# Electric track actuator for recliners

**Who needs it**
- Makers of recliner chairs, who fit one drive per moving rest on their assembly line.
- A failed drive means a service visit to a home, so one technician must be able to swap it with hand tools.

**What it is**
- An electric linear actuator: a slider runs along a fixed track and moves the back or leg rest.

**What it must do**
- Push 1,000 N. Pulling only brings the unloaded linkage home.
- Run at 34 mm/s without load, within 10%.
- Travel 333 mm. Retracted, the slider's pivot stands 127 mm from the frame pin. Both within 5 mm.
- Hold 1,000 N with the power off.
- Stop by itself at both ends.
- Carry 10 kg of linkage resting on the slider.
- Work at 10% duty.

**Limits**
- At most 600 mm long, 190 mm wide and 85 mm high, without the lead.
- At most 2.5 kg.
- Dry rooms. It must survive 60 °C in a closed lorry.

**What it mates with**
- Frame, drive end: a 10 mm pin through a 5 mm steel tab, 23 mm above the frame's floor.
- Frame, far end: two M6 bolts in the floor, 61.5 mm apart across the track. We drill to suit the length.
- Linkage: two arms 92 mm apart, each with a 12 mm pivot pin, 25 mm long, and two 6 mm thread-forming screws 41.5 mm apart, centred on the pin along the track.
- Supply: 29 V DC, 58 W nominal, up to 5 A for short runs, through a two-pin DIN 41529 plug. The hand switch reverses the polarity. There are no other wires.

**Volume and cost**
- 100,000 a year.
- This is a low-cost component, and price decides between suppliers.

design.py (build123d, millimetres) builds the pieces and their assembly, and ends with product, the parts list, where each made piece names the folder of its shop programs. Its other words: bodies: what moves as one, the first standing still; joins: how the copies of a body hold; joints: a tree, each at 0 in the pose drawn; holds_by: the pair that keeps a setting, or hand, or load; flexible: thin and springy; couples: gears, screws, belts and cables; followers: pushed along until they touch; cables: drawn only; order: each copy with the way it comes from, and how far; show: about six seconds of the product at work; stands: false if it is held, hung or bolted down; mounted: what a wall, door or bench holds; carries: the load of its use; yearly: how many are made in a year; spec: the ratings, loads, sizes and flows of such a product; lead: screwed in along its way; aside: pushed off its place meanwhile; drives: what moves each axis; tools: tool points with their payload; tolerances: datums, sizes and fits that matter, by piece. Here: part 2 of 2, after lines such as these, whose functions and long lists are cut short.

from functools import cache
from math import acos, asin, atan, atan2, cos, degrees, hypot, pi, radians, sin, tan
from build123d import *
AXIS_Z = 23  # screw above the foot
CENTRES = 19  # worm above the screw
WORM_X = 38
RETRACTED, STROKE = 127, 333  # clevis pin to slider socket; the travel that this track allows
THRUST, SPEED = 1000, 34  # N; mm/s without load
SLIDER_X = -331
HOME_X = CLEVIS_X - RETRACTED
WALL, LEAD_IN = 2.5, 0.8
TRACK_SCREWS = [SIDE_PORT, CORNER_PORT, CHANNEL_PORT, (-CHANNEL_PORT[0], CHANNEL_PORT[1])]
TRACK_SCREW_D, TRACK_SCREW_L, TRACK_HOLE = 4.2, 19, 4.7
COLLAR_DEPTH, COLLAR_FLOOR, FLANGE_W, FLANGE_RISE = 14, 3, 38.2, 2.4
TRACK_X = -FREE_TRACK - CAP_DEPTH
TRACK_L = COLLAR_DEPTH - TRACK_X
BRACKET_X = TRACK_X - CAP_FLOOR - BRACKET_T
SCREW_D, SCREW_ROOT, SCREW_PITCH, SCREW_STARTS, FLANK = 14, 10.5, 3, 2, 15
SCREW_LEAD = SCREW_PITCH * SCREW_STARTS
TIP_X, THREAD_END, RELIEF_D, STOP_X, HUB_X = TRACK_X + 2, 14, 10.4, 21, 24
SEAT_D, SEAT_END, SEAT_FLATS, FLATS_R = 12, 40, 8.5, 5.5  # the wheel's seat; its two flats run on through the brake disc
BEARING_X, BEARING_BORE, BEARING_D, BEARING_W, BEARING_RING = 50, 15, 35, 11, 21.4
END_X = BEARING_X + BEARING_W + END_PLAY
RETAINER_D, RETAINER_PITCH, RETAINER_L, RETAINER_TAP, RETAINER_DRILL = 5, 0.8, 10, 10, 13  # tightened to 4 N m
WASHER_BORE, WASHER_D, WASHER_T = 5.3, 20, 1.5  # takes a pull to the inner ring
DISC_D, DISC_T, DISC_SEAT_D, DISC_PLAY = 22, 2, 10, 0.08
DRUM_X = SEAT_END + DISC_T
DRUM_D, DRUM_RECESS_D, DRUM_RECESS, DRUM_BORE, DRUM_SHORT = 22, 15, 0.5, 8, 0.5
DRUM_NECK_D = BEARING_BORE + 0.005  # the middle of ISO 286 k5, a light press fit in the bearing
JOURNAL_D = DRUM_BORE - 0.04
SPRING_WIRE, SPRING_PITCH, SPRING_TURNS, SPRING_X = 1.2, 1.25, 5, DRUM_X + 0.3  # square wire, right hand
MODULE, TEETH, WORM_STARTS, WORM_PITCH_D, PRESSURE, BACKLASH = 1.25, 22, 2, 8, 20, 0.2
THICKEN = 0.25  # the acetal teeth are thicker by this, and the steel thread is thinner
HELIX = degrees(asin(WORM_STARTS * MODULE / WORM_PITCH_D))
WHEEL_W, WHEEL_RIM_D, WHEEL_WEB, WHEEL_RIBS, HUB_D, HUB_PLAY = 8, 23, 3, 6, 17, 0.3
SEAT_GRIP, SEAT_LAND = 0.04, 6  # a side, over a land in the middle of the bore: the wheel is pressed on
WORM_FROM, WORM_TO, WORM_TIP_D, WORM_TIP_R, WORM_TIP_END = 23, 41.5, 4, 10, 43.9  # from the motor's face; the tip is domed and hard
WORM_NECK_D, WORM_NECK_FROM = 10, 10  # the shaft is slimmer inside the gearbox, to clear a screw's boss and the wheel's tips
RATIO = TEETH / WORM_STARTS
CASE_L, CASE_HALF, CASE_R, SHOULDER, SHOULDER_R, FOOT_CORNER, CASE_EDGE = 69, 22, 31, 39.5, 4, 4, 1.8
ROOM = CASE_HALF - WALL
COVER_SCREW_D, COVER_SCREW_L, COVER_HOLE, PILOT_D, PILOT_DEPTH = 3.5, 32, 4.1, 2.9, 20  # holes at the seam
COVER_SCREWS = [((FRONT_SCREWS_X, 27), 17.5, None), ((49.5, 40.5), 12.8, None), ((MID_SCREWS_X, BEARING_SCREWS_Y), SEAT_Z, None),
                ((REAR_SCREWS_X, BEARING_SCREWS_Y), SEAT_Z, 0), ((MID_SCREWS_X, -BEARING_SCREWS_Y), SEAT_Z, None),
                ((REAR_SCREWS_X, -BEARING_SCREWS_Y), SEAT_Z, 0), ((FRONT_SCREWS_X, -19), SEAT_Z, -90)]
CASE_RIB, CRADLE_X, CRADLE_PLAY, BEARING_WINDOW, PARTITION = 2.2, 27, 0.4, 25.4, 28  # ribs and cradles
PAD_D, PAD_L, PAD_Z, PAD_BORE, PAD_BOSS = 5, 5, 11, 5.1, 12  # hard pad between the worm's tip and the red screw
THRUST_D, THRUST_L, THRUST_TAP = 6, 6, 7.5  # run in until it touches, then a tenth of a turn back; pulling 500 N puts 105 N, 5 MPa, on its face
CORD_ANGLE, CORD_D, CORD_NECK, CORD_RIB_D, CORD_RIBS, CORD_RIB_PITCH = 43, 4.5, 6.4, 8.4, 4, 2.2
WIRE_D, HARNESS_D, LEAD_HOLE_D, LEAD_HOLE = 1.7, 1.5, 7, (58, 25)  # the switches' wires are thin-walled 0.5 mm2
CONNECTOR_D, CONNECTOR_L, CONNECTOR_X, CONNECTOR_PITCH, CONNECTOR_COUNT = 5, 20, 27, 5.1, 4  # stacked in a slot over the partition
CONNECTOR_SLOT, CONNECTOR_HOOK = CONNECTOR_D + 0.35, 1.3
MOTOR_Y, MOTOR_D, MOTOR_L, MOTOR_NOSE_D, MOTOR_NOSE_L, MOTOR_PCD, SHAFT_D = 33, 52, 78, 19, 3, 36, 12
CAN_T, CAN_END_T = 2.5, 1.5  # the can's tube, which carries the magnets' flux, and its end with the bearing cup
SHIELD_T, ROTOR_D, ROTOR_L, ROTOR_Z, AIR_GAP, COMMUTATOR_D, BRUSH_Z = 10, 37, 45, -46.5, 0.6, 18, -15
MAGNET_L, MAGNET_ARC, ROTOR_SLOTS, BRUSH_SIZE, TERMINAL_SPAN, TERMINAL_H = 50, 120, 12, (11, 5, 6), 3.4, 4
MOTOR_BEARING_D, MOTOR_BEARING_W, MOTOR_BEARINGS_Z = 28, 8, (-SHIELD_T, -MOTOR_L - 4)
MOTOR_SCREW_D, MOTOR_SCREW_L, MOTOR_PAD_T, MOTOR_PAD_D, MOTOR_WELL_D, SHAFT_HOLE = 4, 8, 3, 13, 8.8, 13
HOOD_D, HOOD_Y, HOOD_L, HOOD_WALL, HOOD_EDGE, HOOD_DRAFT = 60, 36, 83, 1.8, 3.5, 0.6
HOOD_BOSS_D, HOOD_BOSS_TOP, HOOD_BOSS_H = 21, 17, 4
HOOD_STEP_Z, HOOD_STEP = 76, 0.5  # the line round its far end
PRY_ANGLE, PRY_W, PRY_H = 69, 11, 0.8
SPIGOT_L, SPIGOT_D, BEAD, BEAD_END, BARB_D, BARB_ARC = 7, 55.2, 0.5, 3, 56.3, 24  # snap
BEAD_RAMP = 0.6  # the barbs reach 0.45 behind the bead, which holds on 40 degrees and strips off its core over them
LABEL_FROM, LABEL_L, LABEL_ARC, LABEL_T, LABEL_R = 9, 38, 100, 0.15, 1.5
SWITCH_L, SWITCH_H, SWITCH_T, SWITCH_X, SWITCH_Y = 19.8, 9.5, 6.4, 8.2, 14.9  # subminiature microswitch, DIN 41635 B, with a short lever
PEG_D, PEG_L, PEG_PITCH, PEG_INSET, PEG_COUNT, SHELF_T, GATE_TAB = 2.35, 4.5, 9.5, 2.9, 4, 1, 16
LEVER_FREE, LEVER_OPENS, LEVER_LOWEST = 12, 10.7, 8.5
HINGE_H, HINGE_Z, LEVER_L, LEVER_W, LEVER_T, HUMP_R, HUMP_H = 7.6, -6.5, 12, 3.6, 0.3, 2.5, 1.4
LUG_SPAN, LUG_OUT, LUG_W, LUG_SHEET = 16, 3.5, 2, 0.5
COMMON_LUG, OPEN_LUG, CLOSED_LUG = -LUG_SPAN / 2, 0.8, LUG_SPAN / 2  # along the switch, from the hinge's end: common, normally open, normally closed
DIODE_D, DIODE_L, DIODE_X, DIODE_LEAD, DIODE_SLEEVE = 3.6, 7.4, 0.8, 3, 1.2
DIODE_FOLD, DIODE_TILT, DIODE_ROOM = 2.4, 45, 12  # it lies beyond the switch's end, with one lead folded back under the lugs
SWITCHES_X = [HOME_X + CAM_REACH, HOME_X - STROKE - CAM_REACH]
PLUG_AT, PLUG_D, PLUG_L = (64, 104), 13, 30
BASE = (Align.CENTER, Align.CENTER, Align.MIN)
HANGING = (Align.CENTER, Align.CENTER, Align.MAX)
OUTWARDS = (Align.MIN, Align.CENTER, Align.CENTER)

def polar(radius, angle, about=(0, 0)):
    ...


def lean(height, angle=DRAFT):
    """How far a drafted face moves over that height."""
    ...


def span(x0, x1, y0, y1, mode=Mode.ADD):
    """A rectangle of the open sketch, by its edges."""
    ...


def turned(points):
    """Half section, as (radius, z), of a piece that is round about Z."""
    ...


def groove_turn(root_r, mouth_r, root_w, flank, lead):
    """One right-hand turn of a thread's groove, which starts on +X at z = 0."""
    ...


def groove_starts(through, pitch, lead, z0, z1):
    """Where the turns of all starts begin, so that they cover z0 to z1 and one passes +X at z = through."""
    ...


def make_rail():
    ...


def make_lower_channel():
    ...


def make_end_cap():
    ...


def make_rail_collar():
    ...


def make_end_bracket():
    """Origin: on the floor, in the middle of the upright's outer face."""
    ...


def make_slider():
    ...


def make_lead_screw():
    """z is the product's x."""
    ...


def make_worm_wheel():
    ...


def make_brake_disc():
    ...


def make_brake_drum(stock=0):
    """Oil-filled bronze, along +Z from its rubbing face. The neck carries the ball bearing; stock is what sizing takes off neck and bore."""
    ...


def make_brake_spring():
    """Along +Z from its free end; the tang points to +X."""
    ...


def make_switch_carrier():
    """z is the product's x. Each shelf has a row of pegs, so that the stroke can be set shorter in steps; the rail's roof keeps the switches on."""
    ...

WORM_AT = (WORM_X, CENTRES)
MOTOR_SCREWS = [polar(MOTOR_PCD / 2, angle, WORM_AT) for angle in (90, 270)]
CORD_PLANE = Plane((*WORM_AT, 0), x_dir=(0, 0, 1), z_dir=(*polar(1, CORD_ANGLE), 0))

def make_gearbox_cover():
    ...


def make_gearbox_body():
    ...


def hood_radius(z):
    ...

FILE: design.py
def make_motor_cover():
    """Along +Z from its mouth, whose bead snaps behind the body's barbs."""
    w, mouth, top = HOOD_WALL, HOOD_D / 2 - HOOD_WALL, HOOD_L + HOOD_BOSS_H
    corner = (mouth - lean(HOOD_L), HOOD_L - w)
    with BuildPart() as hood:
        with BuildSketch(Plane.XZ) as section:
            Polygon((mouth - BEAD + 0.4, 0), (hood_radius(0), 0), (hood_radius(HOOD_STEP_Z), HOOD_STEP_Z), (hood_radius(HOOD_STEP_Z) - HOOD_STEP, HOOD_STEP_Z),
                    (hood_radius(HOOD_L) - HOOD_STEP, HOOD_L), (HOOD_BOSS_D / 2, HOOD_L), (HOOD_BOSS_TOP / 2, top), (0, top),
                    (0, top - w), (HOOD_BOSS_TOP / 2 - 1.1, top - w), (HOOD_BOSS_D / 2 - 1.1, HOOD_L - w), corner,
                    (mouth, BEAD_END + BEAD_RAMP), (mouth - BEAD, BEAD_END), (mouth - BEAD, 1), align=None)
            for at, radius in (((HOOD_D / 2, HOOD_L), HOOD_EDGE), (corner, HOOD_EDGE - w), ((HOOD_BOSS_TOP / 2, top), 1.5)):
                fillet(section.vertices().sort_by_distance(at)[0], radius)
        revolve()
        with PolarLocations(HOOD_D / 2, 1, start_angle=-PRY_ANGLE):
            Box(8, PRY_W, PRY_H, align=BASE, mode=Mode.SUBTRACT)
    return hood.part


# ---------------------------------------------------------------- Bought parts
def make_rating_label():
    z0, z1 = LABEL_FROM - 1, LABEL_FROM + LABEL_L + 1
    section = turned([(hood_radius(z0), z0), (hood_radius(z0) + LABEL_T, z0), (hood_radius(z1) + LABEL_T, z1), (hood_radius(z1), z1)])
    with BuildPart() as label:
        revolve(section.rotate(Axis.Z, 180), revolution_arc=180)
        with BuildSketch(Plane.XZ), Locations((0, (z0 + z1) / 2)):
            RectangleRounded(HOOD_D * sin(radians(LABEL_ARC / 2)), LABEL_L, LABEL_R)
        extrude(amount=HOOD_D, mode=Mode.INTERSECT)
    return label.part


def make_motor_can():
    r, seat, end, floor = MOTOR_D / 2, MOTOR_BEARING_D / 2, -MOTOR_L, MOTOR_BEARINGS_Z[1]
    with BuildPart() as can:
        revolve(turned([(r - CAN_T, -2), (r, -2), (r, end + 2), (r - 2, end), (seat + CAN_END_T, end), (seat + CAN_END_T, floor - 0.5), (seat + 0.5, floor - CAN_END_T), (0, floor - CAN_END_T),
                        (0, floor - 0.4), (seat - 2, floor - 0.4), (seat - 2, floor), (seat, floor), (seat, end + CAN_END_T), (r - CAN_T - 1, end + CAN_END_T), (r - CAN_T, end + CAN_END_T + 1)]))
    return can.part


def make_motor_bearing():
    bore, outer, w = SHAFT_D / 2 + 0.03, MOTOR_BEARING_D / 2, MOTOR_BEARING_W
    with BuildPart() as bearing:
        add(make_ring(2 * bore, MOTOR_BEARING_D, w))
        with Locations((0, 0, 0), (0, 0, w - 0.3)):  # shields
            add(make_ring(2 * (bore + 2.5), 2 * (outer - 2), 0.3), mode=Mode.SUBTRACT)
    return bearing.part


def make_motor_end_shield():
    r, shaft, seat, floor = MOTOR_D / 2, SHAFT_D / 2 + 0.3, MOTOR_BEARING_D / 2, MOTOR_BEARINGS_Z[0] + MOTOR_BEARING_W
    with BuildPart() as shield:
        revolve(turned([(shaft, MOTOR_NOSE_L), (MOTOR_NOSE_D / 2 - 0.5, MOTOR_NOSE_L), (MOTOR_NOSE_D / 2, MOTOR_NOSE_L - 0.5), (MOTOR_NOSE_D / 2, 0), (r, 0), (r, -2),
                        (r - CAN_T, -2), (r - CAN_T, -SHIELD_T), (seat, -SHIELD_T), (seat, floor), (seat - 2, floor), (seat - 2, floor + 0.4), (shaft, floor + 0.4)]))
        with GridLocations(0, MOTOR_PCD, 1, 2):
            Cylinder(MOTOR_SCREW_D / 2, SHIELD_T, align=HANGING, mode=Mode.SUBTRACT)
        with Locations((0, 0, BRUSH_Z)), PolarLocations(COMMUTATOR_D / 2, 2):  # brush boxes
            with Locations((1.5, 0)):
                Box(BRUSH_SIZE[0] + 1, BRUSH_SIZE[1] + 3, 2 * (-BRUSH_Z - SHIELD_T), align=OUTWARDS)
            Box(*BRUSH_SIZE, align=OUTWARDS, mode=Mode.SUBTRACT)
        with Locations((LEAD_HOLE[0] - WORM_X, LEAD_HOLE[1] - CENTRES)), GridLocations(TERMINAL_SPAN, 0, 2, 1):
            Box(0.5, 2.8, TERMINAL_H, align=BASE)
    return shield.part


def make_motor_magnet():
    with BuildPart() as magnet:
        with BuildSketch(Plane.XZ):
            span(ROTOR_D / 2 + AIR_GAP, MOTOR_D / 2 - CAN_T, ROTOR_Z - MAGNET_L / 2, ROTOR_Z + MAGNET_L / 2)
        revolve(revolution_arc=MAGNET_ARC)
    return magnet.part


def make_motor_brush():
    with BuildPart() as brush:
        with Locations((COMMUTATOR_D / 2, 0, BRUSH_Z)):
            Box(*BRUSH_SIZE, align=OUTWARDS)
    return brush.part


def make_motor_armature():
    shaft, tip, worm, root_r = SHAFT_D / 2, WORM_TIP_D / 2, WORM_PITCH_D / 2 + MODULE, WORM_PITCH_D / 2 - 1.25 * MODULE
    low, high, pitch = ROTOR_Z - ROTOR_L / 2, ROTOR_Z + ROTOR_L / 2, pi * MODULE / cos(radians(HELIX))
    flank = degrees(atan(tan(radians(PRESSURE)) / cos(radians(HELIX))))
    groove = groove_turn(root_r, worm + 0.2, pitch / 2 + (THICKEN + BACKLASH) / cos(radians(HELIX)) - 2 * lean(1.25 * MODULE, flank), flank, WORM_STARTS * pitch)
    front, rear = MOTOR_BEARINGS_Z[0] - 0.4, MOTOR_BEARINGS_Z[1] + MOTOR_BEARING_W
    with BuildPart() as armature:
        with Locations((0, 0, WORM_FROM)):
            Cylinder(worm, WORM_TO - WORM_FROM, align=BASE)
        for at in groove_starts(MOTOR_Y, pitch, WORM_STARTS * pitch, WORM_FROM, WORM_TO):
            with Locations(at):
                add(groove, mode=Mode.SUBTRACT)
        with BuildPart():
            with Locations((0, 0, WORM_TO)):
                Cylinder(tip, WORM_TIP_END - WORM_TO + 1, align=BASE)
            with Locations((0, 0, WORM_TIP_END - WORM_TIP_R)):
                Sphere(WORM_TIP_R, mode=Mode.INTERSECT)
        # shaft with its shoulders, winding heads, laminations and commutator
        revolve(turned([(0, rear - MOTOR_BEARING_W), (shaft, rear - MOTOR_BEARING_W), (shaft, rear), (shaft + 1.5, rear), (shaft + 1.5, low - 4.5), (13, low - 4.5), (16.5, low - 2), (16.5, low),
                        (ROTOR_D / 2, low), (ROTOR_D / 2, high), (16.5, high), (16.5, high + 1), (10, high + 4), (COMMUTATOR_D / 2, high + 4), (COMMUTATOR_D / 2, -SHIELD_T - 1),
                        (shaft + 1.5, -SHIELD_T - 1), (shaft + 1.5, front), (shaft, front), (shaft, WORM_NECK_FROM - 2),
                        (WORM_NECK_D / 2, WORM_NECK_FROM), (WORM_NECK_D / 2, WORM_FROM), (0, WORM_FROM)]))
        with Locations((0, 0, ROTOR_Z)), PolarLocations(ROTOR_D / 2, ROTOR_SLOTS):
            Box(3, 2, ROTOR_L, mode=Mode.SUBTRACT)
    return armature.part


def make_ring(bore, outside, width):
    with BuildPart() as ring:
        Cylinder(outside / 2, width, align=BASE)
        Cylinder(bore / 2, width, align=BASE, mode=Mode.SUBTRACT)
    return ring.part


def make_bearing_inner_ring():
    with BuildPart() as ring:
        add(make_ring(BEARING_BORE, BEARING_RING, BEARING_W))
        chamfer(ring.edges().filter_by(GeomType.CIRCLE).sort_by(SortBy.RADIUS)[:2], 0.6)
    return ring.part


def make_bearing_outer_ring():
    inner, outer, w = BEARING_RING / 2 + 0.05, BEARING_D / 2, BEARING_W
    with BuildPart() as ring:
        revolve(turned([(inner, 0.3), (outer - 2, 0.3), (outer - 2, 0), (outer, 0), (outer, w), (outer - 2, w), (outer - 2, w - 0.3), (inner, w - 0.3)]))
    return ring.part


def make_thrust_pad():
    with BuildPart() as pad:
        Cylinder(PAD_D / 2, PAD_L, align=BASE)
        chamfer(pad.edges().filter_by(GeomType.CIRCLE), 0.2)
    return pad.part


def make_retainer_washer():
    return make_ring(WASHER_BORE, WASHER_D, WASHER_T)


def make_pan_screw(d, length, head_d, head_h, point):
    """Cross-recessed pan head; point: radius and length of the tip."""
    with BuildPart() as screw:
        with BuildSketch(Plane.XZ) as section:
            Polygon((0, -length), (point[0], -length), (d / 2, point[1] - length), (d / 2, 0), (head_d / 2, 0), (head_d / 2, head_h), (0, head_h), align=None)
            fillet(section.vertices().sort_by_distance((head_d / 2, head_h))[0], 0.55 * head_h)
        revolve()
        with BuildPart(mode=Mode.SUBTRACT):
            size = 0.58 * head_d
            for angle in (0, 90):
                with BuildSketch(Plane.XZ.rotated((0, 0, angle))):
                    Polygon((-size / 2, head_h), (-size / 8, head_h - size / 2), (size / 8, head_h - size / 2), (size / 2, head_h), align=None)
                extrude(amount=size / 9, both=True)
    return screw.part


def make_cover_screw():
    return make_pan_screw(COVER_SCREW_D, COVER_SCREW_L, 6.6, 2.9, (0.35, 2.8))


def make_track_screw():
    return make_pan_screw(TRACK_SCREW_D, TRACK_SCREW_L, 8, 3.5, (0.4, 3.4))


def make_motor_screw():
    return make_pan_screw(MOTOR_SCREW_D, MOTOR_SCREW_L, 8, 3.1, (1.55, 0.5))


def make_retainer_screw():
    r = RETAINER_D / 2
    with BuildPart() as screw:
        revolve(turned([(0, -RETAINER_L), (r - 0.6, -RETAINER_L), (r, 0.6 - RETAINER_L), (r, 0), (4.75, 0), (4.75, 0.4), (4.3, 1.1), (3.2, 2.1), (1.9, 2.75), (0, 2.75)]))
        with BuildSketch(Plane.XY.offset(2.75)):
            RegularPolygon(1.5, 6, major_radius=False)
        extrude(amount=-2, mode=Mode.SUBTRACT)
    return screw.part


def make_thrust_screw():
    with BuildPart() as screw:
        Cylinder(THRUST_D / 2, THRUST_L, align=HANGING)
        chamfer(screw.edges().filter_by(GeomType.CIRCLE), 0.3)
        for angle in (0, 90):
            Box(4, 0.9, 2, rotation=(0, 0, angle), align=HANGING, mode=Mode.SUBTRACT)
    return screw.part


HINGE_X = -PEG_INSET - HINGE_H


def lever_angle(height):
    """How steeply the lever stands when its hump is that far from the mounting holes."""
    sink = HUMP_R - HUMP_H - LEVER_T
    return degrees(asin((height - HINGE_H - HUMP_R) / hypot(LEVER_L, sink)) + atan(sink / LEVER_L))


def make_limit_switch():
    """Origin: middle of its base; the lever is on its -X side."""
    with BuildPart() as switch:
        Box(SWITCH_H, SWITCH_T, SWITCH_L, align=(Align.MAX, Align.CENTER, Align.CENTER))
        with BuildSketch(Plane.XZ), Locations((-PEG_INSET, 0)), GridLocations(0, PEG_PITCH, 1, 2):
            Circle(PEG_D / 2)
        extrude(amount=SWITCH_T, both=True, mode=Mode.SUBTRACT)
        ear = (SWITCH_T - LEVER_W) / 2 - 0.05
        with Locations((HINGE_X - 0.6, 0, HINGE_Z)), GridLocations(0, SWITCH_T - ear, 1, 2):
            Box(2, ear, 2.6, align=OUTWARDS)
        with Locations(*[(0, 0, lug) for lug in (COMMON_LUG, OPEN_LUG, CLOSED_LUG)]):
            Box(LUG_OUT, LUG_W, LUG_SHEET, align=OUTWARDS)
    return switch.part


def make_switch_lever():
    """In the switch's coordinates, released."""
    with BuildPart() as lever:
        with BuildSketch(Plane.XZ * Location((HINGE_X, HINGE_Z), lever_angle(LEVER_FREE))):
            span(0, -LEVER_T, 0, LEVER_L)
            with Locations((HUMP_R - HUMP_H - LEVER_T, LEVER_L)):
                Circle(HUMP_R)
                Circle(HUMP_R - LEVER_T, mode=Mode.SUBTRACT)
            span(0, 2 * HUMP_R, 0, 2 * LEVER_L, Mode.SUBTRACT)
            Circle(0.5)
        extrude(amount=LEVER_W / 2, both=True)
    return lever.part


def make_diode():
    """DO-15 body, along +Z from its cathode's solder on the normally closed lug; the anode's sleeved lead turns back to the normally open one."""
    end, back = DIODE_LEAD + DIODE_L, OPEN_LUG - CLOSED_LUG
    bend = end + 1 + DIODE_FOLD / 2
    with BuildPart() as diode:
        revolve(turned([(0, 0), (0.75, 0), (0.45, 1), (0.45, DIODE_LEAD), (DIODE_D / 2, DIODE_LEAD), (DIODE_D / 2, end), (0, end)]))
        with BuildLine(Plane.XZ) as lead:
            FilletPolyline((0, end), (0, bend), (DIODE_FOLD, bend), (DIODE_FOLD, back + 5), (0, back + 2), (0, back), radius=1)
        with BuildSketch(Plane.XY.offset(end)):
            Circle(DIODE_SLEEVE / 2)
        sweep(path=lead.line)
    return diode.part


def make_wire_connector():
    """A sleeved plug pushed into its sleeved socket."""
    r, mouth = CONNECTOR_D / 2, 0.65 * CONNECTOR_L
    with BuildPart() as connector:
        revolve(turned([(1.2, 0), (r - 0.8, 0), (r, 1.5), (r, mouth), (r - 0.7, mouth), (r - 0.7, mouth + 1), (r, mouth + 1), (r, CONNECTOR_L - 1.5), (r - 0.8, CONNECTOR_L),
                        (1.2, CONNECTOR_L), (1.2, CONNECTOR_L - 3), (0, CONNECTOR_L - 3), (0, 3), (1.2, 3)]))
    return connector.part


def make_strain_relief():
    """Along +Z; z = 0 is the gearbox's outer face, and the neck lies in the wall."""
    neck, rib, inside = CORD_NECK / 2, CORD_RIB_D / 2, -WALL - 0.45
    with BuildPart() as relief:
        revolve(turned([(0, inside - 1.6), (rib, inside - 1.6), (rib, inside), (neck, inside), (neck, 0.05), (neck - 0.2, 0.05), (neck - 0.3, CORD_RIBS * CORD_RIB_PITCH - 1), (0, CORD_RIBS * CORD_RIB_PITCH - 1)]))
        for k in range(CORD_RIBS):
            with Locations((0, 0, 0.05 + k * CORD_RIB_PITCH)):
                Cylinder(rib - 0.15 * k, 1.3, align=BASE)
        Cylinder(CORD_D / 2, 30, mode=Mode.SUBTRACT)
    return relief.part


def make_plug():
    """DIN 41529 two-pin plug: the flat pin keys it. The lead enters at z = 0."""
    with BuildPart() as plug:
        revolve(turned([(0, 0), (3.5, 0), (4.5, 9), (PLUG_D / 2, 12), (PLUG_D / 2, PLUG_L), (0, PLUG_L)]))
        with Locations((0, 0, PLUG_L)):
            Box(1.5, 4.5, 9.5, align=BASE)
            with Locations((4, 0)):
                Cylinder(0.75, 8.5, align=BASE)
    return plug.part


# ---------------------------------------------------------------- Places
def on_track(x, y=0, height=0):
    return Location(Plane((x, y, AXIS_Z + height), x_dir=(0, 1, 0), z_dir=(1, 0, 0)))


def on_case(at=(0, 0), out=0):
    return Location(Plane((at[0], -out, AXIS_Z + at[1]), x_dir=(1, 0, 0), z_dir=(0, -1, 0)))


WORM_Z = AXIS_Z + CENTRES
MOTOR = on_case(WORM_AT, -MOTOR_Y)
HOOD = on_case(WORM_AT, -HOOD_Y) * Rot(180, 0, 0)
CORD = on_case() * Location(CORD_PLANE.offset(CASE_R))
SWITCHES = [on_track(x, SWITCH_X, SWITCH_Y) * Rot(turn, 0, 0) for x, turn in zip(SWITCHES_X, (0, 180))]  # the cam meets each lever from its hinge
CONNECTOR_Z = AXIS_Z + PARTITION + (CASE_RIB + CONNECTOR_SLOT) / 2
CONNECTORS_Y = [ROOM - CONNECTOR_D / 2 - k * CONNECTOR_PITCH for k in range(CONNECTOR_COUNT)]

if __name__ == "__main__":
    cover_screw, track_screw, motor_screw = make_cover_screw(), make_track_screw(), make_motor_screw()
    switch, lever, diode, connector = make_limit_switch(), make_switch_lever(), make_diode(), make_wire_connector()
    magnet, brush, motor_bearing = make_motor_magnet(), make_motor_brush(), make_motor_bearing()
    assembly = Compound(children=[
        on_case() * make_gearbox_body(),  # Gearbox body-1
        on_case() * make_gearbox_cover(),  # Gearbox cover-1
        HOOD * make_motor_cover(),  # Motor cover-1
        HOOD * make_rating_label(),  # Rating label-1
        on_track(TRACK_X) * make_rail(),  # Rail-1
        on_track(TRACK_X) * make_lower_channel(),  # Lower channel-1
        on_track(COLLAR_DEPTH) * make_rail_collar(),  # Rail collar-1
        on_track(TRACK_X) * make_end_cap(),  # End cap-1
        Location((BRACKET_X, 0, 0)) * make_end_bracket(),  # End bracket-1
        on_track(SLIDER_X) * make_slider(),  # Slider-1
        on_track(0) * make_lead_screw(),  # Lead screw-1
        on_track(WORM_X) * make_worm_wheel(),  # Worm wheel-1
        on_track(SEAT_END) * make_brake_disc(),  # Brake disc-1
        on_track(DRUM_X) * make_brake_drum(),  # Brake drum-1
        on_track(SPRING_X) * make_brake_spring(),  # Brake spring-1
        on_track(BEARING_X) * make_bearing_inner_ring(),  # Bearing inner ring-1
        on_track(BEARING_X) * make_bearing_outer_ring(),  # Bearing outer ring-1
        on_track(END_X) * make_retainer_washer(),  # Retainer washer-1
        on_track(END_X + WASHER_T) * make_retainer_screw(),  # Retainer screw with thread lock-1
        MOTOR * make_motor_can(),  # Motor can-1
        MOTOR * make_motor_end_shield(),  # Motor end shield-1
        *[MOTOR * Rot(0, 0, angle) * magnet for angle in (-MAGNET_ARC / 2, 180 - MAGNET_ARC / 2)],  # Motor magnet
        *[MOTOR * Rot(0, 0, angle) * brush for angle in (0, 180)],  # Motor brush
        *[MOTOR * Pos(0, 0, z) * motor_bearing for z in MOTOR_BEARINGS_Z],  # Motor bearing
        MOTOR * make_motor_armature(),  # Motor armature-1
        *[on_case(at, MOTOR_PAD_T - MOTOR_Y) * motor_screw for at in MOTOR_SCREWS],  # Motor screw with thread lock
        on_case(WORM_AT, PAD_Z) * make_thrust_pad(),  # Thrust pad-1
        on_case(WORM_AT, CASE_HALF) * make_thrust_screw(),  # Thrust screw-1
        *[on_case(at, seat) * cover_screw for at, seat, _ in COVER_SCREWS],  # Cover screw
        *[on_track(COLLAR_DEPTH + COLLAR_FLOOR, *at) * track_screw for at in TRACK_SCREWS],  # Track screw
        *[on_track(BRACKET_X, *at) * Rot(180, 0, 0) * track_screw for at in TRACK_SCREWS],  # Track screw
        on_track(0) * make_switch_carrier(),  # Switch carrier-1
        *[place * switch for place in SWITCHES],  # Limit switch
        *[place * lever for place in SWITCHES],  # Switch lever
        *[place * Pos(DIODE_X, 0, CLOSED_LUG + LUG_SHEET / 2) * Rot(0, 0, way * DIODE_TILT) * diode for place, way in zip(SWITCHES, (-1, 1))],  # Diode
        *[on_track(CONNECTOR_X, y, CONNECTOR_Z - AXIS_Z) * connector for y in CONNECTORS_Y],  # Wire connector
        CORD * make_strain_relief(),  # Strain relief-1
        Location((*PLUG_AT, PLUG_D / 2), (-90, 0, 0)) * make_plug(),  # Plug-1
    ])


# ---------------------------------------------------------------- Product
def copies(name, first, last=None):
    return [f"{name}-{k}" for k in (range(first, last + 1) if last else range(1, first + 1))]


def wire(finish, *points, d=WIRE_D):
    return {"d": d, "finish": finish, "through": [["frame", list(at), list(way)] for at, way in points]}


MOTOR_NAME = ("brushed DC motor 52ZYT, 29 V 58 W 3700 rpm, 0.35 N m at 10% duty, on ball bearings for 300 N of end thrust, "
              "with suppression capacitor, thermal cut-out, flying leads and two-start worm shaft")
SWITCH_NAME = f"subminiature microswitch, changeover, 10 A, with short simulated-roller lever that opens at {LEVER_OPENS} +-0.6 mm"
LEAD_NAME = "power lead 2 x 0.75 mm2, 6 A, with moulded strain relief and DIN 41529 plug"
MOTOR_PARTS = ["Motor can-1", "Motor end shield-1", *copies("Motor magnet", 2), *copies("Motor brush", 2), *copies("Motor bearing", 2), "Motor armature-1"]
X, Y, Z, BACK_X, BACK_Y = (1, 0, 0), (0, 1, 0), (0, 0, 1), (-1, 0, 0), (0, -1, 0)
OUTWARD = (cos(radians(CORD_ANGLE)), 0, sin(radians(CORD_ANGLE)))
INWARD = tuple(-v for v in OUTWARD)
NEAR, FAR = SWITCHES_X
LUG_Y, LUG_Z, LUG_END = SWITCH_X + LUG_OUT - 0.6, AXIS_Z + SWITCH_Y, (LUG_SPAN + LUG_SHEET) / 2
LUG_ROOT_Y, DUCT_END, RISER_X, RISER_Z = SWITCH_X + 0.9, COLLAR_DEPTH + COLLAR_FLOOR, 22.3, 48
# where the wires lie in the duct, as y and z; all but the low one pass over the lugs
OUTER_LANE, INNER_LANE, MID_LANE, LOW_LANE, LINK_LANE = (12.3, LUG_Z + 3.2), (10.7, LUG_Z + 3.2), (11.5, LUG_Z + 1.85), (11.6, LUG_Z), (LUG_ROOT_Y, LUG_Z + 1.85)
CONNECTOR_IN, CONNECTOR_OUT = CONNECTOR_X + 3, CONNECTOR_X + CONNECTOR_L - 3
LEVER_TRAVEL = round(lever_angle(LEVER_FREE) - lever_angle(LEVER_LOWEST), 1)
TERMINAL_X, TERMINAL_Y, TERMINAL_Z = LEAD_HOLE[0], MOTOR_Y - TERMINAL_H, AXIS_Z + LEAD_HOLE[1]


def on_cord(radius, y=0):
    x, z = polar(radius, CORD_ANGLE, (WORM_X, WORM_Z))
    return x, y, z


def harness_wire(finish, lug, lane, joins_at, connector_y):
    """From a switch's lug along its lane of the duct, through the collar and up to a connector."""
    riser = ((RISER_X, (lane[0] + 2 * connector_y) / 3, RISER_Z), (0, (connector_y - lane[0]) / 15, 1))
    return wire(finish, lug, ((joins_at, *lane), X), ((DUCT_END, *lane), X), riser,
                ((CONNECTOR_X, connector_y, CONNECTOR_Z), X), ((CONNECTOR_IN, connector_y, CONNECTOR_Z), X), d=HARNESS_D)


product = {
    "name": "Electric linear track actuator with slider",
    "yearly": 100000,
    "pieces": {
        "Gearbox body": {"folder": "gearbox_body", "material": "PA6-GF30", "finish": "#2b2a2d plastic"},
        "Gearbox cover": {"folder": "gearbox_cover", "material": "PA6-GF30", "finish": "#2b2a2d plastic"},
        "Motor cover": {"folder": "motor_cover", "material": "ABS", "finish": "#2b2a2d plastic"},
        "Rail": {"folder": "rail", "material": "aluminium 6063-T6", "finish": "anodised aluminium"},
        "Lower channel": {"folder": "lower_channel", "material": "aluminium 6063-T6", "finish": "anodised aluminium"},
        "Rail collar": {"folder": "rail_collar", "material": "PA6-GF30", "finish": "#2b2a2d plastic"},
        "End cap": {"folder": "end_cap", "material": "PA6-GF30", "finish": "#2b2a2d plastic"},
        "End bracket": {"folder": "end_bracket", "material": "steel DC01", "finish": "black paint"},
        "Slider": {"folder": "slider", "material": "acetal (POM)", "finish": "white plastic"},
        "Lead screw": {"folder": "lead_screw", "material": "steel C45", "finish": "steel"},
        "Worm wheel": {"folder": "worm_wheel", "material": "acetal (POM)", "finish": "white plastic"},
        "Switch carrier": {"folder": "switch_carrier", "material": "ABS", "finish": "black plastic"},
        "Brake disc": {"folder": "brake_disc", "material": "steel C45", "finish": "steel"},
        "Brake drum": {"folder": "brake_drum", "material": "sintered bronze", "finish": "bronze"},
        "Brake spring": {"folder": "brake_spring", "material": "spring steel", "finish": "steel", "flexible": True},
        "Motor can": {"bought": MOTOR_NAME, "material": "steel", "finish": "zinc steel", "grams": 255},
        "Motor end shield": {"bought": MOTOR_NAME, "material": "aluminium", "finish": "aluminium", "grams": 42,
                             "threads": [{"male": False, "d": MOTOR_SCREW_D, "pitch": 0.7, "from": [0, y, 0], "to": [0, y, -SHIELD_T]} for y in (MOTOR_PCD / 2, -MOTOR_PCD / 2)]},
        "Motor magnet": {"bought": MOTOR_NAME, "material": "ferrite", "finish": "dark grey plastic", "grams": 47},
        "Motor brush": {"bought": MOTOR_NAME, "material": "carbon", "finish": "black plastic", "grams": 1},
        "Motor bearing": {"bought": MOTOR_NAME, "material": "steel", "finish": "steel", "grams": 21},
        "Motor armature": {"bought": MOTOR_NAME, "material": "steel", "finish": "steel", "grams": 400},
        "Motor screw with thread lock": {"bought": f"ISO7045 M{MOTOR_SCREW_D}x{MOTOR_SCREW_L}"},
        "Bearing inner ring": {"bought": "BEARING 6202"},
        "Bearing outer ring": {"bought": "BEARING 6202"},
        "Retainer washer": {"bought": f"brass mudguard washer {WASHER_BORE} x {WASHER_D} x {WASHER_T}", "material": "brass", "finish": "brass", "grams": 3.7},
        "Retainer screw with thread lock": {"bought": f"ISO7380 M{RETAINER_D}x{RETAINER_L}"},
        "Thrust pad": {"bought": f"bearing roller DIN 5402 {PAD_D} x {PAD_L}, 100Cr6, hardened to 60 HRC, ends ground", "material": "steel", "finish": "steel", "grams": 0.8},
        "Thrust screw": {"bought": "nylon set screw M6 x 6, cross recess, red, with locking patch", "material": "PA6", "finish": "#d8262a plastic", "grams": 0.2,
                         "threads": [{"male": True, "d": THRUST_D, "pitch": 1, "from": [0, 0, 0], "to": [0, 0, -THRUST_L]}]},
        "Cover screw": {"bought": f"TAPPING {COVER_SCREW_D}x{COVER_SCREW_L}", "finish": "zinc steel"},
        "Track screw": {"bought": f"TAPPING {TRACK_SCREW_D}x{TRACK_SCREW_L}", "finish": "zinc steel"},
        "Limit switch": {"bought": SWITCH_NAME, "material": "PBT", "finish": "black plastic", "grams": 1.6},
        "Switch lever": {"bought": SWITCH_NAME, "material": "stainless steel", "finish": "stainless steel", "grams": 0.1},

        "Diode": {"bought": "Schottky diode 5 A 60 V, DO-15", "material": "copper", "finish": "black plastic", "grams": 0.4},
        "Wire connector": {"bought": "sleeved bullet plug and socket, crimped to 0.5 to 1 mm2, 10 A", "material": "brass", "finish": "#d9d4c4 plastic", "grams": 1.5},
        "Strain relief": {"bought": LEAD_NAME, "material": "PVC", "finish": "black rubber", "grams": 2},
        "Plug": {"bought": LEAD_NAME, "material": "PVC", "finish": "black rubber", "grams": 14},
        "Rating label": {"bought": "self-adhesive polyester label 38 x 52", "material": "PET", "finish": "#e6e7ea plastic", "grams": 0.3},
    },
    "bodies": {
        "frame": ["Gearbox body-1"],
        "slider": ["Slider-1"],
        "screw": ["Lead screw-1", "Worm wheel-1", "Brake disc-1", "Brake drum-1", "Bearing inner ring-1", "Retainer washer-1", "Retainer screw with thread lock-1"],
        "armature": ["Motor armature-1"],
        "near lever": ["Switch lever-1"],
        "far lever": ["Switch lever-2"],
    },
    "joins": [
        ["Motor cover-1", "Gearbox body-1", "snap"],
        ["Rating label-1", "Motor cover-1", "glue"],
        ["Worm wheel-1", "Lead screw-1", "press"],
        ["Bearing inner ring-1", "Brake drum-1", "press"],
        *[[switch, "Switch carrier-1", "press"] for switch in copies("Limit switch", 2)],  # a light push onto pegs; the rail's roof keeps them on
        *[[diode, switch, "solder"] for diode, switch in zip(copies("Diode", 2), copies("Limit switch", 2))],
    ],
    "joints": [
        # the limit switches end the slide's range; collar and end cap stand 14 and 13 mm beyond it
        {"name": "slide", "type": "slide", "on": "frame", "moves": "slider", "at": [SLIDER_X, 0, AXIS_Z], "axis": BACK_X, "range": [SLIDER_X - HOME_X, SLIDER_X - HOME_X + STROKE]},
        {"name": "screw", "type": "hinge", "on": "frame", "moves": "screw", "at": [BEARING_X, 0, AXIS_Z], "axis": X, "holds_by": ["Brake spring-1", "Brake drum-1"]},
        {"name": "motor", "type": "hinge", "on": "frame", "moves": "armature", "at": [WORM_X, MOTOR_Y, WORM_Z], "axis": Y},
        *[{"name": f"{end} limit", "type": "hinge", "on": "frame", "moves": f"{end} lever", "at": [x + way * HINGE_Z, SWITCH_X + HINGE_X, LUG_Z], "axis": [0, 0, way], "range": [0, LEVER_TRAVEL]}
          for end, x, way in zip(("near", "far"), SWITCHES_X, (1, -1))],
    ],
    "couples": [
        {"follows": "screw", "drive": "slide", "ratio": 360 / SCREW_LEAD, "between": ["Lead screw-1", "Slider-1"], "starts": SCREW_STARTS},
        {"follows": "motor", "drive": "screw", "ratio": RATIO, "between": ["Motor armature-1", "Worm wheel-1"]},
    ],
    "followers": [{"joint": f"{end} limit", "between": [lever, "Slider-1"], "toward": -1} for end, lever in zip(("near", "far"), copies("Switch lever", 2))],
    # Grease: 6 g of PTFE lithium grease on the screw, and 3 g on worm, wheel, brake and thrust pad. Nothing has to stay dry.
    # Speed: 3,700 rpm / 11 x 6 mm = 33.6 mm/s without load, about 24 at full thrust.
    # Thrust: at a friction of 0.12, 1,000 N with the slider's guides asks 1.81 N m, and the overrunning spring 0.12;
    # through the worm (11:1, 0.69) that is 0.25 N m and 3.9 A. At 0.15 it is 0.31 N m, and 0.17 takes the motor's rated 0.35.
    # Teeth: 134 N on 6.8 mm of face gives 31 MPa at one root, 19 shared by 1.65 teeth; the peak gives 28.
    # Holding 1,000 N, at a friction of 0.05 / 0.07 / 0.12 everywhere: the screw returns 0.63 / 0.50 / 0.18 N m, and the brake holds 0.47 / 0.65 / 1.12.
    # It locks by itself from 0.06 up; the motor's brushes and cogging add an estimated 0.34 N m. Without load it doesn't rub.
    # The disc's face, 203 mm2 of oil-filled bronze, bears 4.9 MPa at 0.3 m/s while the full load is lowered.
    "drives": [{"joint": "slide", "by": ["Motor can-1", "Motor armature-1"], "rated": THRUST, "peak": 1.5 * THRUST, "speed": SPEED}],  # the peak is an estimate: a surge of 0.38 N m, 5.5 A
    "tools": [{"on": "Slider-1", "at": [SLIDER_X, 0, AXIS_Z], "payload_kg": 10}],  # the linkage that rests on it, an estimate; the rated load is the thrust
    "carries": [{"on": ["Slider-1"], "newtons": THRUST, "way": X}],
    # Supply: one rail of 29 V DC, 2 A (up to 5 A at full thrust), from the chair's current-limited supply and reversing hand switch, through the plug.
    # Loop: plug, red core, connector 3, far switch (normally closed, common), connector 1, motor, connector 2, near switch (common, normally closed), connector 4, black core.
    # Plus on red extends. A white wire links the normally open lugs, and each switch has a diode from that lug (anode) to its normally closed one.
    # A thrown switch cuts the supply and shorts the motor through the other switch's diode, which stops it; its own diode lets the slider back out.
    # Lead and motor each come with one plug and one socket crimped on, and each mates with the harness wire of its own colour.
    "cables": [
        wire("black rubber", (on_cord(CASE_R - 4.5), OUTWARD), (on_cord(CASE_R + 8), OUTWARD), ((76, 18, 76), (0.2, 1, -0.3)), ((76, 52, 34), (-0.1, 0.5, -1)),
             ((*PLUG_AT, PLUG_D / 2), Y), d=CORD_D),
        wire("red rubber", (on_cord(CASE_R - 4.5, 1), INWARD), ((53, 4.5, CONNECTOR_Z + 0.6), (-0.6, 1, -0.2)), ((CONNECTOR_OUT + 3, CONNECTORS_Y[2], CONNECTOR_Z), BACK_X),
             ((CONNECTOR_OUT, CONNECTORS_Y[2], CONNECTOR_Z), BACK_X)),
        wire("black rubber", (on_cord(CASE_R - 4.5, -1), INWARD), ((52.5, 0.5, CONNECTOR_Z + 0.8), (-1, 0.5, -0.3)), ((CONNECTOR_OUT + 3, CONNECTORS_Y[3], CONNECTOR_Z), BACK_X),
             ((CONNECTOR_OUT, CONNECTORS_Y[3], CONNECTOR_Z), BACK_X)),
        wire("orange rubber", ((TERMINAL_X + TERMINAL_SPAN / 2, TERMINAL_Y, TERMINAL_Z), BACK_Y), ((TERMINAL_X + TERMINAL_SPAN / 2, ROOM + 1, TERMINAL_Z + 1), (-0.2, -1, 0.4)),
             ((CONNECTOR_OUT + 3, CONNECTORS_Y[1], CONNECTOR_Z), BACK_X), ((CONNECTOR_OUT, CONNECTORS_Y[1], CONNECTOR_Z), BACK_X)),
        wire("blue rubber", ((TERMINAL_X - TERMINAL_SPAN / 2, TERMINAL_Y, TERMINAL_Z), BACK_Y), ((TERMINAL_X - TERMINAL_SPAN / 2, ROOM, TERMINAL_Z), (-0.2, -1, 0.6)),
             ((CONNECTOR_OUT + 3, CONNECTORS_Y[0], CONNECTOR_Z), BACK_X), ((CONNECTOR_OUT, CONNECTORS_Y[0], CONNECTOR_Z), BACK_X)),
        harness_wire("blue rubber", ((FAR + LUG_END, LUG_Y, LUG_Z), X), OUTER_LANE, FAR + 20, CONNECTORS_Y[0]),
        harness_wire("orange rubber", ((NEAR + COMMON_LUG + LUG_SHEET / 2, LUG_Y, LUG_Z), X), MID_LANE, NEAR + OPEN_LUG - 1, CONNECTORS_Y[1]),
        harness_wire("red rubber", ((FAR - CLOSED_LUG, LUG_Y, LUG_Z + LUG_W / 2), (1, 0, 1)), INNER_LANE, FAR, CONNECTORS_Y[2]),
        harness_wire("black rubber", ((NEAR + LUG_END, *LOW_LANE), X), LOW_LANE, NEAR + 20, CONNECTORS_Y[3]),
        wire("white rubber", ((FAR - OPEN_LUG + LUG_SHEET / 2, LUG_ROOT_Y, LUG_Z), X), ((FAR + 7, *LINK_LANE), X), ((FAR + 16, *LINK_LANE), X), ((FAR + 28, *LOW_LANE), X),
             ((NEAR - 28, *LOW_LANE), X), ((NEAR - 16, *LINK_LANE), X), ((NEAR - 7, *LINK_LANE), X), ((NEAR + OPEN_LUG - LUG_SHEET / 2, LUG_ROOT_Y, LUG_Z), X), d=HARNESS_D),
    ],
    "order": [
        {"put": ["Gearbox body-1"]},
        {"put": MOTOR_PARTS, "from": Y, "travel": 70},
        {"put": copies("Motor screw with thread lock", 2), "from": BACK_Y, "travel": 40},
        {"group": "track", "steps": [
            {"put": ["Rail-1"]},
            {"group": "switches", "steps": [
                {"put": ["Switch carrier-1"]},
                {"group": "near switch", "steps": [{"put": ["Limit switch-1", "Switch lever-1"]}, {"put": ["Diode-1"], "from": Y, "travel": 10}]},
                {"put": ["@near switch"], "from": Z, "travel": 10},
                {"group": "far switch", "steps": [{"put": ["Limit switch-2", "Switch lever-2"]}, {"put": ["Diode-2"], "from": Y, "travel": 10}]},
                {"put": ["@far switch"], "from": Z, "travel": 10}]},
            {"put": ["@switches"], "from": X, "travel": TRACK_L + 5},
            {"put": ["Rail collar-1"], "from": X, "travel": 20},
            {"put": ["Lower channel-1"], "from": BACK_X, "travel": 20},
            {"put": copies("Track screw", 4), "from": X, "travel": 25},
            {"put": ["Slider-1"], "from": BACK_X, "travel": 130, "aside": {"Switch lever-2": [0, LEVER_FREE - LEVER_LOWEST, 0]}},
            {"group": "spindle", "steps": [
                {"put": ["Lead screw-1"]},
                {"put": ["Worm wheel-1"], "from": X, "travel": 40},
                {"put": ["Brake disc-1"], "from": X, "travel": 25},
                {"group": "brake", "steps": [
                    {"put": ["Brake drum-1"]},
                    {"put": ["Brake spring-1"], "from": X, "travel": 22},
                    {"put": ["Bearing inner ring-1", "Bearing outer ring-1"], "from": X, "travel": 14}]},
                {"put": ["@brake"], "from": X, "travel": 24},
                {"put": ["Retainer washer-1"], "from": X, "travel": 5},
                {"put": ["Retainer screw with thread lock-1"], "from": X, "travel": 16}]},
            {"put": ["@spindle"], "from": X, "travel": 456, "lead": SCREW_LEAD, "at": [0, 0, AXIS_Z]},  # greased, and run in until the hub meets the collar
            {"put": ["End cap-1"], "from": BACK_X, "travel": 16},
            {"put": ["End bracket-1"], "from": BACK_X, "travel": 25},
            {"put": copies("Track screw", 5, 8), "from": BACK_X, "travel": 25}]},
        {"put": ["@track"], "from": BACK_Y, "travel": 60},  # the wheel turns as it rolls into mesh along the worm
        {"put": ["Strain relief-1", "Plug-1"], "from": BACK_Y, "travel": 12},
        *[{"put": [connector], "from": BACK_Y, "travel": 30} for connector in copies("Wire connector", CONNECTOR_COUNT)],  # plugged together above the open body, then laid in
        {"put": ["Gearbox cover-1"], "from": BACK_Y, "travel": 30},  # after gears and brake are greased
        {"put": copies("Cover screw", 7), "from": BACK_Y, "travel": 40},
        {"put": ["Thrust pad-1"], "from": BACK_Y, "travel": 15},
        {"put": ["Thrust screw-1"], "from": BACK_Y, "travel": 10},
        {"put": ["Motor cover-1"], "from": Y, "travel": 90},
        {"put": ["Rating label-1"], "from": Z, "travel": 15},
    ],
    "show": [
        {"move": {"slide": SLIDER_X - HOME_X + STROKE}, "seconds": 0.8, "steady": True},
        {"move": {"slide": SLIDER_X - HOME_X}, "seconds": 3, "steady": True},
        {"move": {"slide": 0}, "seconds": 2.6, "steady": True},
    ],
    "stands": False,
    "mounted": ["End bracket-1", "Gearbox body-1", "Gearbox cover-1"],  # the gearbox hangs on a pin through its fork, which takes the thrust
    "spec": {"grams": 1920, "volts": 29, "watts": 58, "loads": [{"joint": "slide", "newtons": THRUST}],
             "work": [{"drive": "slide", "by": "motor", "out": "slide", "travel": STROKE, "newtons": THRUST, "rated": THRUST}]},
    "tolerances": {
        "Lead screw": {"general": "ISO 2768-mK", "datums": [[0, (SEAT_D + DISC_SEAT_D) / 4, SEAT_END], [0, JOURNAL_D / 2, BEARING_X]],
                       "features": [{"at": [0, JOURNAL_D / 2, BEARING_X], "size": "h7", "ra": 0.8}, {"at": [0, SEAT_D / 2, WORM_X], "size": "h8"},
                                    {"at": [0, DISC_SEAT_D / 2, SEAT_END + 0.7], "size": "h9"}, {"at": [SEAT_FLATS / 2, 0, WORM_X], "place": 0.02},
                                    {"at": [-SEAT_FLATS / 2, 0, WORM_X], "place": 0.02}, {"at": [0, SEAT_D / 2 + 0.5, HUB_X], "place": 0.1},
                                    {"at": [0, RETAINER_D / 2 + 0.5, END_X], "place": 0.05}]},
        "Worm wheel": {"general": "ISO 2768-mK", "datums": [[0, HUB_D / 2 - 1.2, HUB_X - WORM_X], [0, SEAT_D / 2 - SEAT_GRIP, -WHEEL_W]],
                       "features": [{"at": [0, SEAT_D / 2 - SEAT_GRIP, -WHEEL_W], "size": [-0.05, 0.05]}]},
        "Brake drum": {"general": "ISO 2768-mK", "datums": [[0, DRUM_D / 2 - 1, 0], [0, DRUM_BORE / 2, BEARING_W]],
                       "features": [{"at": [0, DRUM_BORE / 2, BEARING_W], "size": "H7"}, {"at": [0, DRUM_NECK_D / 2, BEARING_W], "size": "js5", "position": 0.03},
                                    {"at": [0, DRUM_D / 2 - 1, BEARING_X - DRUM_X], "place": 0.1}]},
    },
}
